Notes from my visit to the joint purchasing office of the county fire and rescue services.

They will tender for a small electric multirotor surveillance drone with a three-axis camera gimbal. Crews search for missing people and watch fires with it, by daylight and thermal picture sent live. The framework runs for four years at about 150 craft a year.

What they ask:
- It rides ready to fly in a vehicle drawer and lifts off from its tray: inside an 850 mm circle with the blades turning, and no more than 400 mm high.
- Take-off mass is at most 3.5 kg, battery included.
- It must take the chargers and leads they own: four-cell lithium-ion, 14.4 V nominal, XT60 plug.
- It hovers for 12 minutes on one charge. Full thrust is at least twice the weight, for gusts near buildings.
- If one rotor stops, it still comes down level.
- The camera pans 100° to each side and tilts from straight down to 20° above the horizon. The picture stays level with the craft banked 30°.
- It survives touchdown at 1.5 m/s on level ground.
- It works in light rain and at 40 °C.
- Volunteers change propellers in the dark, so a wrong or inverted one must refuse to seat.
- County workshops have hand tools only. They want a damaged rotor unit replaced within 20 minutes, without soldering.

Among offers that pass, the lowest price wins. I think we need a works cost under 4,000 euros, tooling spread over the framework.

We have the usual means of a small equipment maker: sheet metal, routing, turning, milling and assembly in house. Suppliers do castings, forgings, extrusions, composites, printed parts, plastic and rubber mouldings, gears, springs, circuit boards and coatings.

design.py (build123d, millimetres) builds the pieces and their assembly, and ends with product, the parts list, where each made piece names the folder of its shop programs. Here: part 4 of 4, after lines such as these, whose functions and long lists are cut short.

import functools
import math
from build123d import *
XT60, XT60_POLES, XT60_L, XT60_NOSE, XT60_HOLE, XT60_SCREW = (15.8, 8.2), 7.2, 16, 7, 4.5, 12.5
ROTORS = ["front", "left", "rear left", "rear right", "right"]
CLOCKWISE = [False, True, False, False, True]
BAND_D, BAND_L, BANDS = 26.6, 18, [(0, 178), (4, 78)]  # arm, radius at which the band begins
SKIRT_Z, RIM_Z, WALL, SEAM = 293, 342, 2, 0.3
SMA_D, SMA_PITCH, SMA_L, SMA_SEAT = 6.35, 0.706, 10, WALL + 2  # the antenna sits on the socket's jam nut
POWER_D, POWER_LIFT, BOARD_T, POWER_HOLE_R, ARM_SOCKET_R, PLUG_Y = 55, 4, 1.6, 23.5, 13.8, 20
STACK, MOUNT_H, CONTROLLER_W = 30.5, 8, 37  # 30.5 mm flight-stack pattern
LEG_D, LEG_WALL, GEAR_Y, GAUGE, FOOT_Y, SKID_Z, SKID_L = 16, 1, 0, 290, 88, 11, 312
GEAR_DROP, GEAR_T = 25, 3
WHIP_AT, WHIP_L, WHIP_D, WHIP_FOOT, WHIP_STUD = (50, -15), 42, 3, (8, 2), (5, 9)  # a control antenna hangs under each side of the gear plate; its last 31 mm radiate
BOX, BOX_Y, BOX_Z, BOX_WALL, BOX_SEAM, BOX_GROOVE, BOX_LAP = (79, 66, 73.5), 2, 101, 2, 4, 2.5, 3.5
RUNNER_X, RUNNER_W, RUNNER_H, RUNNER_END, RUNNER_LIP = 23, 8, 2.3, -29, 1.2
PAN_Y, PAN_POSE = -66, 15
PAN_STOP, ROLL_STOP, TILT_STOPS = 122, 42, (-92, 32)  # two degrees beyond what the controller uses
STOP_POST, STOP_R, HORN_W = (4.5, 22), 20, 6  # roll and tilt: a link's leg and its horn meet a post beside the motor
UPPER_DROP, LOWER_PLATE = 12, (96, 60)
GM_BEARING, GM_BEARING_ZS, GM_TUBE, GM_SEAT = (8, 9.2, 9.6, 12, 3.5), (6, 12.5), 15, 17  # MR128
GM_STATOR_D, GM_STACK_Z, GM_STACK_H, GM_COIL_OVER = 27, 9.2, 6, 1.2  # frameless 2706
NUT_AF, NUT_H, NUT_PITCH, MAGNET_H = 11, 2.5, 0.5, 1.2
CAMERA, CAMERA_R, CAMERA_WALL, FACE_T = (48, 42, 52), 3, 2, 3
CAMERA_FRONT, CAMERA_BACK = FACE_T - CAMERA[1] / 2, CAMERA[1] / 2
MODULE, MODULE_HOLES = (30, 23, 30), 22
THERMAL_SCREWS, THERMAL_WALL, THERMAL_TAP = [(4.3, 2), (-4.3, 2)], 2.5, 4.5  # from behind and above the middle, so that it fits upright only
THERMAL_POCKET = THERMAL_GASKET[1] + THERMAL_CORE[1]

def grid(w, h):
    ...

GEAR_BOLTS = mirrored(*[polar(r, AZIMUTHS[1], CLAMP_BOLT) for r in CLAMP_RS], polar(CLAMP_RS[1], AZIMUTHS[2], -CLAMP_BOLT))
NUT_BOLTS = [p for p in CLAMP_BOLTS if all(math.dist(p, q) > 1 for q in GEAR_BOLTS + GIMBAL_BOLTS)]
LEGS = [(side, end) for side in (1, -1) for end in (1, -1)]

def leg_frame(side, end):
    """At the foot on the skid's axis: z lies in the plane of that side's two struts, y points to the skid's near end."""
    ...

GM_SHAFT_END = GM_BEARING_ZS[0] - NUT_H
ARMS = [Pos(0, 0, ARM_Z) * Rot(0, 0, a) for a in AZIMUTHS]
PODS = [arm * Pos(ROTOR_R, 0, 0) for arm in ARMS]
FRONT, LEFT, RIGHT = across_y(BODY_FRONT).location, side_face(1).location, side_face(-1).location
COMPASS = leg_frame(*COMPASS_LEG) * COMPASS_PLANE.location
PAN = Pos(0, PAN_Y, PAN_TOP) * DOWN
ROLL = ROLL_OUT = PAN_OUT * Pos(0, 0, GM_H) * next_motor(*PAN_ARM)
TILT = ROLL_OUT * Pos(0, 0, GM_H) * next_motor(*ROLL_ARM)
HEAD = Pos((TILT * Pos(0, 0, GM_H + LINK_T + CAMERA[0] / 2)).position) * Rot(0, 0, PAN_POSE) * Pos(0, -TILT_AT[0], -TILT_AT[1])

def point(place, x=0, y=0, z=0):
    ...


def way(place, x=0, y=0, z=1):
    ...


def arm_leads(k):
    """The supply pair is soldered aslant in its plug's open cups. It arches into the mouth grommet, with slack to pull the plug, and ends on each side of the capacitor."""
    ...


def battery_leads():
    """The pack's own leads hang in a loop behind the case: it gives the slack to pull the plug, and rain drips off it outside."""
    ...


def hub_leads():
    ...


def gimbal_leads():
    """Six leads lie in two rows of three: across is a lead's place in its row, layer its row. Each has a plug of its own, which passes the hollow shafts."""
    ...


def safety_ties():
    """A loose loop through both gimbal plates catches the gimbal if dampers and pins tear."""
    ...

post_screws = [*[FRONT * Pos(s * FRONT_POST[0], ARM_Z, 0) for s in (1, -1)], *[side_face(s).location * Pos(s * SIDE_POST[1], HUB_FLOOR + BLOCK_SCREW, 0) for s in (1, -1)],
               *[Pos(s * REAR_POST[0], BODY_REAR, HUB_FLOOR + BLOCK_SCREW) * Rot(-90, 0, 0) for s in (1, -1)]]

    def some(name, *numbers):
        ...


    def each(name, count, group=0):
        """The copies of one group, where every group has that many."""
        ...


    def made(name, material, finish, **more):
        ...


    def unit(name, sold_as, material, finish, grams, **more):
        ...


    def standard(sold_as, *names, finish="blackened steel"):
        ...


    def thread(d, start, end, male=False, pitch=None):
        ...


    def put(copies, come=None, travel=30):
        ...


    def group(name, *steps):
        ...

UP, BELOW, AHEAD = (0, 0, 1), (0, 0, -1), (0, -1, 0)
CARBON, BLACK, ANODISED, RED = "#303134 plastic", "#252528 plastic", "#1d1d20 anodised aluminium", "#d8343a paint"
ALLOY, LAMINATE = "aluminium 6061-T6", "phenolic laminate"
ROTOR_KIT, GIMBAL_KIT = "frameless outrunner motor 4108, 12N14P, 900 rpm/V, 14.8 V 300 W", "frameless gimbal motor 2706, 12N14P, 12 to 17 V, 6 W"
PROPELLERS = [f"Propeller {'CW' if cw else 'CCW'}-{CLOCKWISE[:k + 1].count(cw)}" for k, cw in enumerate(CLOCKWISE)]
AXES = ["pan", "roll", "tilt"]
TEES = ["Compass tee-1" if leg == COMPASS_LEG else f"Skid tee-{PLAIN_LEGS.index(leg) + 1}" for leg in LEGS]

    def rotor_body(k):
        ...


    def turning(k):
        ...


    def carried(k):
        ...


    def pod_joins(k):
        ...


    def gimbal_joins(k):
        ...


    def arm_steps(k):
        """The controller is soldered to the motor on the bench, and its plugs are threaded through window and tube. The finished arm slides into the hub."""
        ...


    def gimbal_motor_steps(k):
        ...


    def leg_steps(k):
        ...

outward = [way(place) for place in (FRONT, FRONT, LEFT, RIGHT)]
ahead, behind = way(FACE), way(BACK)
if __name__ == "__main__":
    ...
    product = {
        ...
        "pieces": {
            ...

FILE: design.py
            **made("Ring nut", "brass C360", "brass", threads=[thread(8, (0, 0, GM_SHAFT_END), (0, 0, GM_BEARING_ZS[0]), False, NUT_PITCH)]),
            **made("Pan arm", "aluminium 5052-H32", ANODISED), **made("Roll arm", "aluminium 5052-H32", ANODISED), **made("Cradle", "aluminium 5052-H32", ANODISED),
            **made("Camera housing", "PA12", BLACK), **made("Camera face", ALLOY, "aluminium"), **made("Lens ring", ALLOY, ANODISED),
            **made("Lens gasket", "rubber EPDM", "black rubber"), **made("Thermal gasket", "foam", "black foam"), **made("Thermal bezel", ALLOY, "aluminium"),
            **made("Power board", "FR4", "black plastic"), **made("Gimbal board", "FR4", "white plastic"),
            **unit("Rotor stator", ROTOR_KIT, "electrical steel M270-35A", "steel", 28), **unit("Rotor winding", ROTOR_KIT, "copper", "copper", 17),
            **unit("Rotor magnet ring", ROTOR_KIT, "steel", RED, 29),
            **unit("Gimbal stator", GIMBAL_KIT, "electrical steel M270-35A", "steel", 10), **unit("Gimbal winding", GIMBAL_KIT, "copper", "copper", 6),
            **unit("Gimbal magnet ring", GIMBAL_KIT, "steel", "blackened steel", 15),
            **standard("BEARING 685", "Rotor bearing outer", "Rotor bearing inner", finish="steel"),
            **unit("Gimbal bearing outer", "ball bearing MR128ZZ 8 x 12 x 3.5", "steel", "steel", 0.7), **unit("Gimbal bearing inner", "ball bearing MR128ZZ 8 x 12 x 3.5", "steel", "steel", 0.4),
            **unit("Encoder", "absolute magnetic encoder board, 12 bit, 5 V", "FR4", "green plastic", 1), **unit("Encoder magnet", "diametric ring magnet 11 x 8 x 1.2", "neodymium", "nickel", 0.4),
            **unit("Speed controller", "brushless speed controller 35 A, 3 to 4 cells, DShot", "FR4", "blue plastic", 6),
            **unit("Controller capacitor", "aluminium polymer capacitor 330 uF 25 V, 6.3 x 9, 18 milliohm, ripple 3.8 A at 105 C and 5.7 A at 65 C", "aluminium", "aluminium", 0.45),
            **unit("Flight controller", "flight controller 30.5 mm with gyroscopes and barometer, 5 V 2 W", "FR4", "blue plastic", 9),
            **unit("Computer", "vision computer 38 x 38 with heat sink, 5 V 4 W", "aluminium", "aluminium", 22),
            **unit("Video link", "video transmitter 5.8 GHz in a finned aluminium heat sink, 7 to 26 V 3 W", "aluminium", "aluminium", 16),
            **unit("Receiver", "diversity control receiver 2.4 GHz with two U.FL sockets, 5 V", "FR4", "green plastic", 2),
            **unit("Control antenna", "whip antenna 2.4 GHz with M5 stud, coaxial lead and U.FL plug", "PA6", "black plastic", 1.5,
                   threads=[thread(WHIP_STUD[0], (0, 0, WHIP_STUD[1]), (0, 0, 0), male=True)]),
            **unit("Satellite receiver", "GNSS receiver with patch antenna, 5 V", "ceramic", "#c9b28a plastic", 12), **unit("Compass", "lacquered compass board 16 x 11 with socket, 5 V", "FR4", "green plastic", 0.8),
            **unit("Daylight camera", "4K camera module with M12 lens, 5 V 2 W", "aluminium", "black plastic", 30,
                   threads=[thread(2, (x, CAMERA_BACK - CAMERA_WALL, z), (x, CAMERA_BACK - CAMERA_WALL - 6, z)) for x, z in grid(MODULE_HOLES, MODULE_HOLES)]),
            **unit("Thermal camera", "thermal camera core 256 x 192 with lens, 5 V 0.5 W", "aluminium", "#4a4d52 plastic", 7,
                   threads=[thread(2, (x, y, -THERMAL_POCKET), (x, y, THERMAL_TAP - THERMAL_POCKET)) for x, y in THERMAL_SCREWS]),
            **unit("Inertial sensor", "inertial sensor board, 5 V", "FR4", "green plastic", 0.5), **unit("Camera hub", "USB 2.0 hub board with two ports, 5 V", "FR4", "green plastic", 1.2),
            **unit("Lens window", "coated glass window 34.6 x 2", "glass", "#4d5156 glass", 4.7),
            **unit("Breather", "pressure-balance vent 6 mm", "PA6", RED, 0.6),
            **unit("Battery pack", "lithium-ion battery pack 4S2P 21700, 14.4 V 8.4 Ah 90 A (120 A peak), with fuse, protection and thermistor", "steel", "black plastic", 560),
            **unit("Battery socket", "XT60 panel socket with lead cover, 60 A (120 A peak)", "PA6", "black plastic", 6,
                   threads=[thread(2.5, (s * XT60_SCREW, 0, 0), (s * XT60_SCREW, 0, -4)) for s in (1, -1)]),
            **unit("Board socket", "XT60 upright board socket, 60 A (120 A peak)", "PA6", "black plastic", 3.5),
            **unit("Battery plug", "XT60 plug of the pack, 60 A (120 A peak)", "PA6", "black plastic", 5), **unit("Board plug", "XT60 plug with lead cover, 60 A (120 A peak)", "PA6", "black plastic", 5),
            **unit("Arm socket", "XT30 upright board socket, 15 A (30 A peak)", "PA6", "yellow plastic", 0.8), **unit("Arm plug", "XT30 plug, 15 A (30 A peak)", "PA6", "yellow plastic", 0.9),
            **unit("Arming button", "snap-in push button switch 7 mm", "PA6", "#e8492e plastic", 1.5), **unit("Status lamp", "red indicator lamp, 3 mm, 5 V", "PC", "red plastic", 0.2),
            **unit("Service port", "USB-C panel socket", "PA6", "#101012 plastic", 1.5),
            **unit("Antenna socket", "SMA bulkhead socket", "brass", "brass", 2, threads=[thread(SMA_D, (0, 0, SMA_L), (0, 0, 0), True, SMA_PITCH)]),
            **unit("Jam nut", "SMA jam nut 1/4-36", "brass", "brass", 0.4, threads=[thread(SMA_D, (0, 0, WALL), (0, 0, SMA_SEAT), False, SMA_PITCH)]),
            **unit("Antenna nut", "stub antenna 5.8 GHz, SMA", "brass", "#f08a3c paint", 2, threads=[thread(SMA_D, (0, 0, SMA_SEAT), (0, 0, SMA_SEAT + 7), False, SMA_PITCH)]),
            **unit("Antenna", "stub antenna 5.8 GHz, SMA", "TPE", "black plastic", 1),
            **unit("Grommet", "slit rubber cable grommet for a 23 mm bore", "rubber", "black rubber", 1.5),
            **unit("Mouth grommet", "flanged rubber grommet for a 23 mm bore, 12 mm hole", "rubber", "black rubber", 1.8), **unit("Window grommet", "oval rubber sleeve grommet 13.5 x 7.5", "rubber", "black rubber", 0.1),
            **unit("Lead seal", "slit rubber cable seal for a 6 mm hole", "rubber", "black rubber", 0.15), **unit("Lead sleeve", "insulating sleeve 1.7 x 2.5", "PA6", "white plastic", 0.03),
            **unit("Link grommet", "rubber grommet for an 8 mm hole", "rubber", "black rubber", 0.2),
            **unit("Damper", "gimbal damping ball 13 x 17", "silicone", "#5a2228 rubber", 1.5),
            **unit("Damper pin", "anti-drop pin for gimbal dampers", "PA6", "black plastic", 0.25), **unit("Pin keeper", "snap-on washer for an anti-drop pin", "PA6", "black plastic", 0.07),
            **unit("Rotor spacer", "ground bearing spacer 5 x 6.5 x 4", "steel", "steel", 0.4), **unit("Gimbal spacer", "ground bearing spacer 8 x 9.2 x 3", "steel", "steel", 0.35),
            **unit("Wave washer", "wave washer for 12 mm bearings, 0.8 high when free, 8 N at 0.5", "spring steel", "steel", 0.03, flexible=True),
            **unit("Rotor wave washer", "wave washer for 11 mm bearings, 1.0 high when free, 8 N at 0.6", "spring steel", "steel", 0.03, flexible=True),
            **unit("End washer", "hardened steel washer 2.7 x 6.5 x 1", "steel", "blackened steel", 0.2),
            **unit("Stop post", "round standoff M2.5 x 22", "aluminium", ANODISED, 0.7, threads=[thread(2.5, (0, 0, 0), (0, 0, STOP_POST[1]))]),
            **unit("Cover screw", "captive knurled thumb screw M3 x 12", "stainless steel", "stainless steel", 3.2, threads=[thread(3, (0, 0, -7.5), (0, 0, -12), male=True)]),
            **unit("Rubber mount", "anti-vibration standoff M3, 7 x 8, tapped inserts", "rubber", "black rubber", 0.8, threads=[thread(3, (0, 0, 0), (0, 0, -MOUNT_H))]),
            **unit("Gear standoff", "hexagon standoff M3 x 25", "aluminium", ANODISED, 1.3, threads=[thread(3, (0, 0, 0), (0, 0, GEAR_DROP))]),
            **unit("Gimbal standoff", "hexagon standoff M3 x 12", "aluminium", ANODISED, 0.8, threads=[thread(3, (0, 0, 0), (0, 0, UPPER_DROP))]),
            **unit("Post standoff", "hexagon standoff M3 x 12, male and female", "aluminium", ANODISED, 0.9,
                   threads=[thread(3, (0, 0, UPPER_DROP), (0, 0, UPPER_DROP + 8), male=True), thread(3, (0, 0, 0), (0, 0, UPPER_DROP - 3))]),
            **unit("Power board spacer", "threaded nylon spacer M3 x 4", "PA6", "white plastic", 0.1, threads=[thread(3, (0, 0, 0), (0, 0, POWER_LIFT))]),
            **unit("Gimbal board spacer", "nylon spacer 3.2 x 6 x 5", "PA6", "white plastic", 0.12), **unit("Computer spacer", "nylon spacer 3.2 x 6 x 5", "PA6", "white plastic", 0.12),
            **standard("ISO4762 M3x40", "Clamp bolt"), **standard("ISO10511 M3", "Clamp nut", "Power board nut", "Gimbal board nut", "Computer nut", "Video nut", finish="zinc steel"),
            **standard("ISO7380 M3x5", "Controller screw"), **standard("ISO7380 M3x6", "Motor screw", "Deck screw"),
            **standard("ISO7380 M3x8", "Post screw", "Key screw", "Gimbal plate screw"), **standard("ISO7380 M3x8", "Tee screw", finish="stainless steel"),
            **standard("ISO7380 M3x10", "Socket screw"), **standard("ISO7380 M3x12", "Gear screw", "Power board screw"), **standard("ISO7380 M3x14", "Video screw", "Gimbal board screw"),
            **standard("ISO7380 M3x16", "Computer screw"), **standard("ISO7380 M4x12", "Hanger screw"),
            **standard("ISO7380 M2.5x6", "Canopy screw", "End screw", "Link screw", "Cradle screw", "Guide screw", finish="stainless steel"),
            **standard("ISO7380 M2.5x8", "Panel screw", "Plug screw", "Stop screw", finish="stainless steel"), **standard("ISO7380 M2.5x10", "Pan motor screw"),
            **standard("ISO4762 M2x3", "Balance screw", finish="stainless steel"), **standard("ISO2338 2x14", "Drive pin", finish="stainless steel"),
            **standard("ISO4762 M2.5x10", "Pinch screw"), **standard("ISO4762 M2.5x12", "Cap screw", finish="stainless steel"), **standard("ISO4762 M2x6", "Camera screw", "Face screw", "Thermal screw"),
            **standard("TAPPING 2.2x6.5", "Bezel screw"), **standard("ISO4026 M3x6", "Grub screw"), **standard("CLINCH M3", "Deck nut", "Key nut", finish="zinc steel"),
            **unit("Cross pin", "slotted spring pin ISO 8752 3 x 28", "stainless steel", "stainless steel", 1),
            **standard("ISO7380 M2.5x8", "Compass screw", finish="brass"), **standard("ISO4035 M5", "Control antenna nut", finish="stainless steel"),
            **standard("ISO7089 M6", "Propeller washer", finish="stainless steel"),
            **standard("ISO7040 M6", "Propeller nut", finish="stainless steel"), **standard("INSERT M2.5x4", "Canopy insert", "Camera insert", "Guide insert", "Compass insert", finish="brass"),
            **standard("INSERT M3x4", "Tee insert", "Case insert", "Cover insert", finish="brass"),
        },
        "bodies": {
            "frame": ["Bottom plate-1"],
            **{f"{name} rotor": rotor_body(k) for k, name in enumerate(ROTORS)},
            "pan": [*turning(0), "Pan arm-1", "Link grommet-1", *carried(1)],
            "roll": [*turning(1), "Roll arm-1", "Link grommet-2", "Lead guide-1", *each("Guide insert", 2), *each("Guide screw", 2), *carried(2)],
            "camera": [*turning(2), "Cradle-1", "Camera housing-1", *each("Camera insert", 2), *each("Cradle screw", 2), "Daylight camera-1", *each("Camera screw", 4),
                       "Inertial sensor-1", "Camera hub-1", "Camera face-1", *each("Face screw", 4), "Lens ring-1", "Lens gasket-1", "Lens window-1", "Thermal gasket-1", "Thermal camera-1",
                       *each("Thermal screw", 2), "Thermal bezel-1", *each("Bezel screw", 4), "Breather-1"],
        },
        # Ring nuts, and screws into metal that have no locknut, go in with thread locker, and the speed controllers lie in thermal paste
        # The rotor bearings' outer rings lie in retaining compound for 180 C, and a bead of silicone beds each controller's capacitor, which isn't drawn
        "joins": [
            *[join for k in range(5) for join in pod_joins(k)], *[join for k in range(3) for join in gimbal_joins(k)],
            *[[f"Arm band-{n + 1}", f"Arm tube-{k + 1}", "glue"] for n, (k, _) in enumerate(BANDS)],
            *[[insert, "Canopy-1", "press"] for insert in each("Canopy insert", 4)],
            *[[insert, "Battery case-1", "press"] for insert in each("Case insert", 2)], *[[insert, "Battery cover-1", "press"] for insert in each("Cover insert", 2)],
            *[[insert, "Camera housing-1", "press"] for insert in each("Camera insert", 2)], *[[insert, "Lead guide-1", "press"] for insert in each("Guide insert", 2)],
            *[join for n in range(1, 5) for join in ([f"Strut-{n}", f"Strut socket-{n}", "glue"], [f"Strut-{n}", TEES[n - 1], "glue"], [f"Tee insert-{n}", TEES[n - 1], "press"],
                                                     [f"Skid cap-{n}", f"Skid-{(n + 1) // 2}", "press"], [f"Damper-{n}", "Upper gimbal plate-1", "snap"], [f"Damper-{n}", "Lower gimbal plate-1", "snap"],
                                                     [f"Damper pin-{n}", f"Damper-{n}", "press"], [f"Pin keeper-{n}", f"Damper pin-{n}", "snap"])],
            *[[nut, "Top plate-1", "press"] for nut in each("Deck nut", 4) + each("Key nut", 5)],
            *[[module, "Top plate-1", "glue"] for module in ("Receiver-1", "Satellite receiver-1")],
            *[[insert, "Compass tee-1", "press"] for insert in each("Compass insert", 2)], ["Lead seal-1", "Gear plate-1", "press"],
            ["Board socket-1", "Power board-1", "solder"], ["Board plug-1", "Board socket-1", "press"], ["Battery plug-1", "Battery socket-1", "press"],
            ["Arming button-1", "Front panel-1", "snap"], ["Service port-1", "Front panel-1", "glue"], ["Status lamp-1", "Left panel-1", "glue"], ["Battery pad-1", "Battery cover-1", "glue"],
            ["Inertial sensor-1", "Daylight camera-1", "glue"], ["Camera hub-1", "Daylight camera-1", "glue"], ["Breather-1", "Camera housing-1", "glue"], ["Lens ring-1", "Camera face-1", "glue"],
            ["Link grommet-1", "Pan arm-1", "snap"], ["Link grommet-2", "Roll arm-1", "snap"],
        ],
        "joints": [
            *[{"name": f"{name} rotor", "type": "hinge", "on": "frame", "moves": f"{name} rotor", "at": point(pod), "axis": [0, 0, 1]} for name, pod in zip(ROTORS, PODS)],
            {"name": "pan", "type": "hinge", "on": "frame", "moves": "pan", "at": point(PAN, z=GM_STACK_Z), "axis": [0, 0, 1], "range": [-PAN_STOP - PAN_POSE, PAN_STOP - PAN_POSE]},
            {"name": "roll", "type": "hinge", "on": "pan", "moves": "roll", "at": point(ROLL, z=GM_STACK_Z), "axis": way(ROLL), "range": [-ROLL_STOP, ROLL_STOP]},
            {"name": "tilt", "type": "hinge", "on": "roll", "moves": "camera", "at": point(TILT, z=GM_STACK_Z), "axis": way(TILT), "range": list(TILT_STOPS)},
        ],
        "stops": [
            *[{"joint": "pan", "at": s * PAN_STOP - PAN_POSE, "between": ["Pan arm-1", "Pan shroud-1"]} for s in (1, -1)],
            *[{"joint": "roll", "at": s * ROLL_STOP, "between": ["Roll arm-1", "Stop post-1"]} for s in (1, -1)],
            *[{"joint": "tilt", "at": at, "between": ["Cradle-1", "Stop post-2"]} for at in TILT_STOPS],
        ],
        "drives": [
            *[{"joint": f"{name} rotor", "by": [f"Rotor stator-{k + 1}", f"Rotor magnet ring-{k + 1}"], "rated": 0.15, "peak": 0.25, "speed": 60000} for k, name in enumerate(ROTORS)],
            *[{"joint": name, "by": [f"Gimbal stator-{k + 1}", f"Gimbal magnet ring-{k + 1}"], "rated": 0.04, "peak": 0.07, "speed": 90} for k, name in enumerate(AXES)],
        ],
        "balances": True,
        # Rails
        #   Battery, 14.4 V (12 to 16.8), 30 A in hover and 105 A peak: fused pack, XT60 pair behind the case (the hard cut-off), 12 AWG leads,
        #     XT60 pair under the power board, planes of the power board.
        #   Rotors, battery voltage, 21 A peak each: XT30 pair on the power board, 16 AWG pair in the arm, 35 A speed controller, three phase leads to the winding.
        #     Aluminium polymer capacitors carry the ripple: five of 150 uF on the power board, and one of 330 uF on each controller's supply pads.
        #     Each controller's signal lead comes from the flight controller, and reports its current back.
        #   Flight 5 V, 1 A, from a converter with a 2 A fuse of its own: flight controller (with voltage sense). That feeds the receiver, the satellite receiver,
        #     the compass, the status lamp and the service port, and reads the arming button, which stops all five rotors.
        #     A coaxial lead joins the receiver to each of its two antennas under the gear plate.
        #   Computer's 5 V, 0.8 A, from a second converter with its own 2 A fuse. Data leads join the computer to flight controller, gimbal board and video link.
        #   Payload, battery voltage behind a 3 A fuse: video link (0.25 A, one pair of contacts) and gimbal board (1.8 A peak, two pairs).
        #   Gimbal board, one bridge of 2.5 A peak for each motor, whose duty follows the voltage: a three-core lead to each winding and another to each encoder,
        #     those of roll and tilt through the hollow shafts. Its own 5 V, 3 A feeds the encoders and, by the USB lead, the hub in the head,
        #     which has a port for each camera and a two-core supply lead to the inertial sensor; that has a two-core bus lead to the board.
        #     The windings' plugs are JST SH and the encoders' JST SUR, so that a bridge can't be plugged onto an encoder.
        "cables": [*[cable for k in range(5) for cable in arm_leads(k)], *battery_leads(), *hub_leads(), *gimbal_leads(), *safety_ties()],
        "order": [
            # The hub is stacked upside down on its own bolts, which locate the clamps; its nuts are drawn tight once the arms are in
            put("Top plate-1"), put(each("Deck nut", 4) + each("Key nut", 5), BELOW, 6), put(each("Clamp bolt", 20), UP, 45),
            put(each("Root clamp", 10, 1), BELOW, 40), put(each("Root clamp", 10), BELOW, 25),
            group("power board", put("Power board-1"), put(each("Arm socket", 5), UP, 6), put("Board socket-1", BELOW, 6)),
            group("floor", put("Bottom plate-1"), put(each("Hub post", 2) + each("Panel block", 4), UP), put(each("Post screw", 4) + each("Post standoff", 2), BELOW, 12),
                  put(each("Power board screw", 4), BELOW, 15), put(each("Power board spacer", 4), UP, 12), put("@power board", UP, 20), put(each("Power board nut", 4), UP, 8)),
            put("@floor", BELOW, 40), put(each("Clamp nut", len(NUT_BOLTS)) + each("Gear standoff", len(GEAR_BOLTS)) + each("Gimbal standoff", 2), BELOW, 10), put(some("Post screw", 5, 6), UP, 12),
            group("nose", put("Front panel-1"), put("Service port-1", (0, 1, 0), 30)), put("@nose", AHEAD, 40), put("Arming button-1", way(LEFT), 15),
            group("left side", put("Left panel-1"), put(["Antenna socket-1", "Status lamp-1"], way(RIGHT), 14), put("Jam nut-1", way(LEFT), 12),
                  put(["Antenna nut-1", "Antenna-1"], way(LEFT), 12)),
            put("@left side", way(ARMS[2], 1, 0, 0), 50), put("Right panel-1", way(ARMS[3], 1, 0, 0), 50),
            *[put(f"Panel screw-{k + 1}", way(place), 12) for k, place in enumerate(post_screws)],
            *[step for k in range(5) for step in arm_steps(k)],
            group("battery case", put("Battery case-1"), put(each("Case insert", 2), AHEAD, 10), put(each("Battery hanger", 4), UP, 10), put(each("Hanger screw", 4, 1), BELOW, 16),
                  put("Battery socket-1", BELOW, 16), put(each("Plug screw", 2), UP, 12)),

            group("landing gear", put("Gear plate-1"), *[step for k in range(4) for step in leg_steps(k)], put("Lead seal-1", UP, 8), put(each("Skid", 2), AHEAD, SKID_L),
                  *[put(f"Tee screw-{k + 1}", way(leg_frame(*leg)), 12) for k, leg in enumerate(LEGS)],
                  put(some("Skid cap", 1, 3), (0, 1, 0), 45), put(some("Skid cap", 2, 4), AHEAD, 45),
                  put("Compass-1", way(COMPASS), 12), put("Compass lid-1", way(COMPASS), 8), put(each("Compass screw", 2), way(COMPASS), 12),
                  put(each("Control antenna", 2), BELOW, 12), put(each("Control antenna nut", 2), UP, 8),
                  put(each("Computer screw", 4), BELOW, 20), put(each("Computer spacer", 4), UP, 15), put("Computer-1", UP, 15), put(each("Computer nut", 4), UP, 10),
                  put("Video link-1", UP, 10), put(each("Video screw", 2), UP, 18), put(each("Video nut", 2), BELOW, 10), put("@battery case", BELOW, 15), put(each("Hanger screw", 4), UP, 16)),
            put("@landing gear", BELOW, 20), {"put": some("Gear screw", 1, 2), "path": [[0, 0, -14], [0, -60, 0]]}, put(some("Gear screw", 3, 4, 5, 6), BELOW, 14), put("Board plug-1", BELOW, 30),
            group("lens", put("Camera face-1"), put("Lens window-1", ahead, 8), put("Lens gasket-1", ahead, 8), put("Lens ring-1", ahead, 10)),
            group("camera module", put("Daylight camera-1"), put("Inertial sensor-1", way(HEAD, 1, 0, 0), 6), put("Camera hub-1", UP, 6)),
            group("head", put("Camera housing-1"), put(each("Camera insert", 2), BELOW, 8), put("@camera module", ahead, 45),
                  put(each("Camera screw", 4), behind, 10), put("@lens", ahead, 12), put(each("Face screw", 4), behind, 42), put("Thermal camera-1", ahead, 20),
                  put(each("Thermal screw", 2), behind, 14), put("Thermal gasket-1", ahead, 8), put("Thermal bezel-1", ahead, 8), put(each("Bezel screw", 4), ahead, 10), put("Breather-1", way(HEAD, 1, 0, 0), 10)),
            *[step for k in range(3) for step in gimbal_motor_steps(k)],
            group("guide", put("Lead guide-1"), put(each("Guide insert", 2), way(ROLL, z=-1), 8)),
            # The head is closed over its leads, and the gimbal grows from it toward the board: the leads' plugs pass each hollow shaft before its cap and the guide go on
            group("tilt unit", put("@tilt motor"), put("Cradle-1", way(TILT), 10), put(each("Link screw", 4, 2), way(TILT), 10),
                  put("@head", way(TILT), 50), put(each("Cradle screw", 2), BELOW, 10)),
            group("roll unit", put("@roll motor"), put("Roll arm-1", way(ROLL), 10), put(each("Link screw", 4, 1), way(ROLL), 10), put("Link grommet-2", way(TILT, z=-1), 6),
                  put("Stop post-2", way(TILT), 8), put("Stop screw-2", way(TILT, z=-1), 10),
                  put("@tilt unit", way(TILT), 15), put("Motor cap-2", way(TILT, z=-1), 10), put(each("Cap screw", 4, 1), way(TILT, z=-1), 16),
                  {"put": ["@guide"], "path": [way(ROLL, z=6), [0, 0, -40]]}, put(each("Guide screw", 2), way(ROLL, z=-1), 10)),
            group("gimbal", put("Lower gimbal plate-1"), put("Pan shroud-1", BELOW, 10), put("@pan motor", BELOW, 20), put(each("Pan motor screw", 4), UP, 20),
                  put(each("Gimbal board screw", 4), BELOW, 18), put(each("Gimbal board spacer", 4), UP, 15), put("Gimbal board-1", UP, 15), put(each("Gimbal board nut", 4), UP, 10),
                  put("Pan arm-1", BELOW, 10), put(each("Link screw", 4), BELOW, 10), put("Link grommet-1", way(ROLL, z=-1), 6),
                  put("Stop post-1", way(ROLL), 8), put("Stop screw-1", way(ROLL, z=-1), 10),
                  put("@roll unit", way(ROLL), 15), put("Motor cap-1", way(ROLL, z=-1), 10), put(each("Cap screw", 4), way(ROLL, z=-1), 16),
                  put(each("Damper", 4), UP, 10), put("Upper gimbal plate-1", UP, 10), put(each("Damper pin", 4), UP, 35), put(each("Pin keeper", 4), BELOW, 6)),
            put("@gimbal", BELOW, 10), {"put": each("Gimbal plate screw", 4), "path": [[0, 0, -36], [0, -120, 0]]},
            # The deck goes over the hatch when all else is plugged in; the leads of the flight controller come up beside it
            put(["Receiver-1", "Satellite receiver-1"], UP, 20),
            group("deck", put("Deck plate-1"), put(each("Rubber mount", 4), UP, 10), put(each("Controller screw", 4), BELOW, 10), put("Flight controller-1", UP, 15), put(each("Controller screw", 4, 1), UP, 10)),
            put("@deck", UP), put(each("Deck screw", 4), UP, 12),
            {"put": ["Battery pack-1"], "path": [[0, 0, RUNNER_LIP + 0.2], [0, -BOX[1], 0]]},
            group("cover", put("Battery cover-1"), put("Battery pad-1", (0, 1, 0), 40), put(each("Cover insert", 2), AHEAD, 8), put(each("Cover screw", 2), AHEAD, 14)), put("@cover", AHEAD, 40),
            group("canopy", put("Canopy-1"), *[put(f"Canopy insert-{k + 1}", out, 8) for k, out in enumerate(outward)]), put("@canopy", UP, 70),
            *[put(f"Canopy screw-{k + 1}", out, 10) for k, out in enumerate(outward)],
            put(PROPELLERS, UP), put(each("Propeller washer", 5), UP, 20), put(each("Propeller nut", 5), UP, 15), put("Battery plug-1", BELOW, 10),
        ],
        "show": [{"move": {**{f"{name} rotor": 720 * (k + 1) * (-1 if cw else 1) for name, cw in zip(ROTORS, CLOCKWISE)}, **dict(zip(AXES, pose))}, "seconds": 1.4, "steady": True}
                 for k, pose in enumerate([(-75, 0, -30), (50, 0, -45), (0, 0, -90), (0, 30, -20), (-15, -30, 15), (0, 0, 0)])],
        "spec": {"grams": 2600, "volts": 14.4,
                 "loads": [{"on": "Motor mount-1", "newtons": 15, "way": [0, 0, 1], "at": point(PODS[0])}]},  # a rotor's full thrust
    }
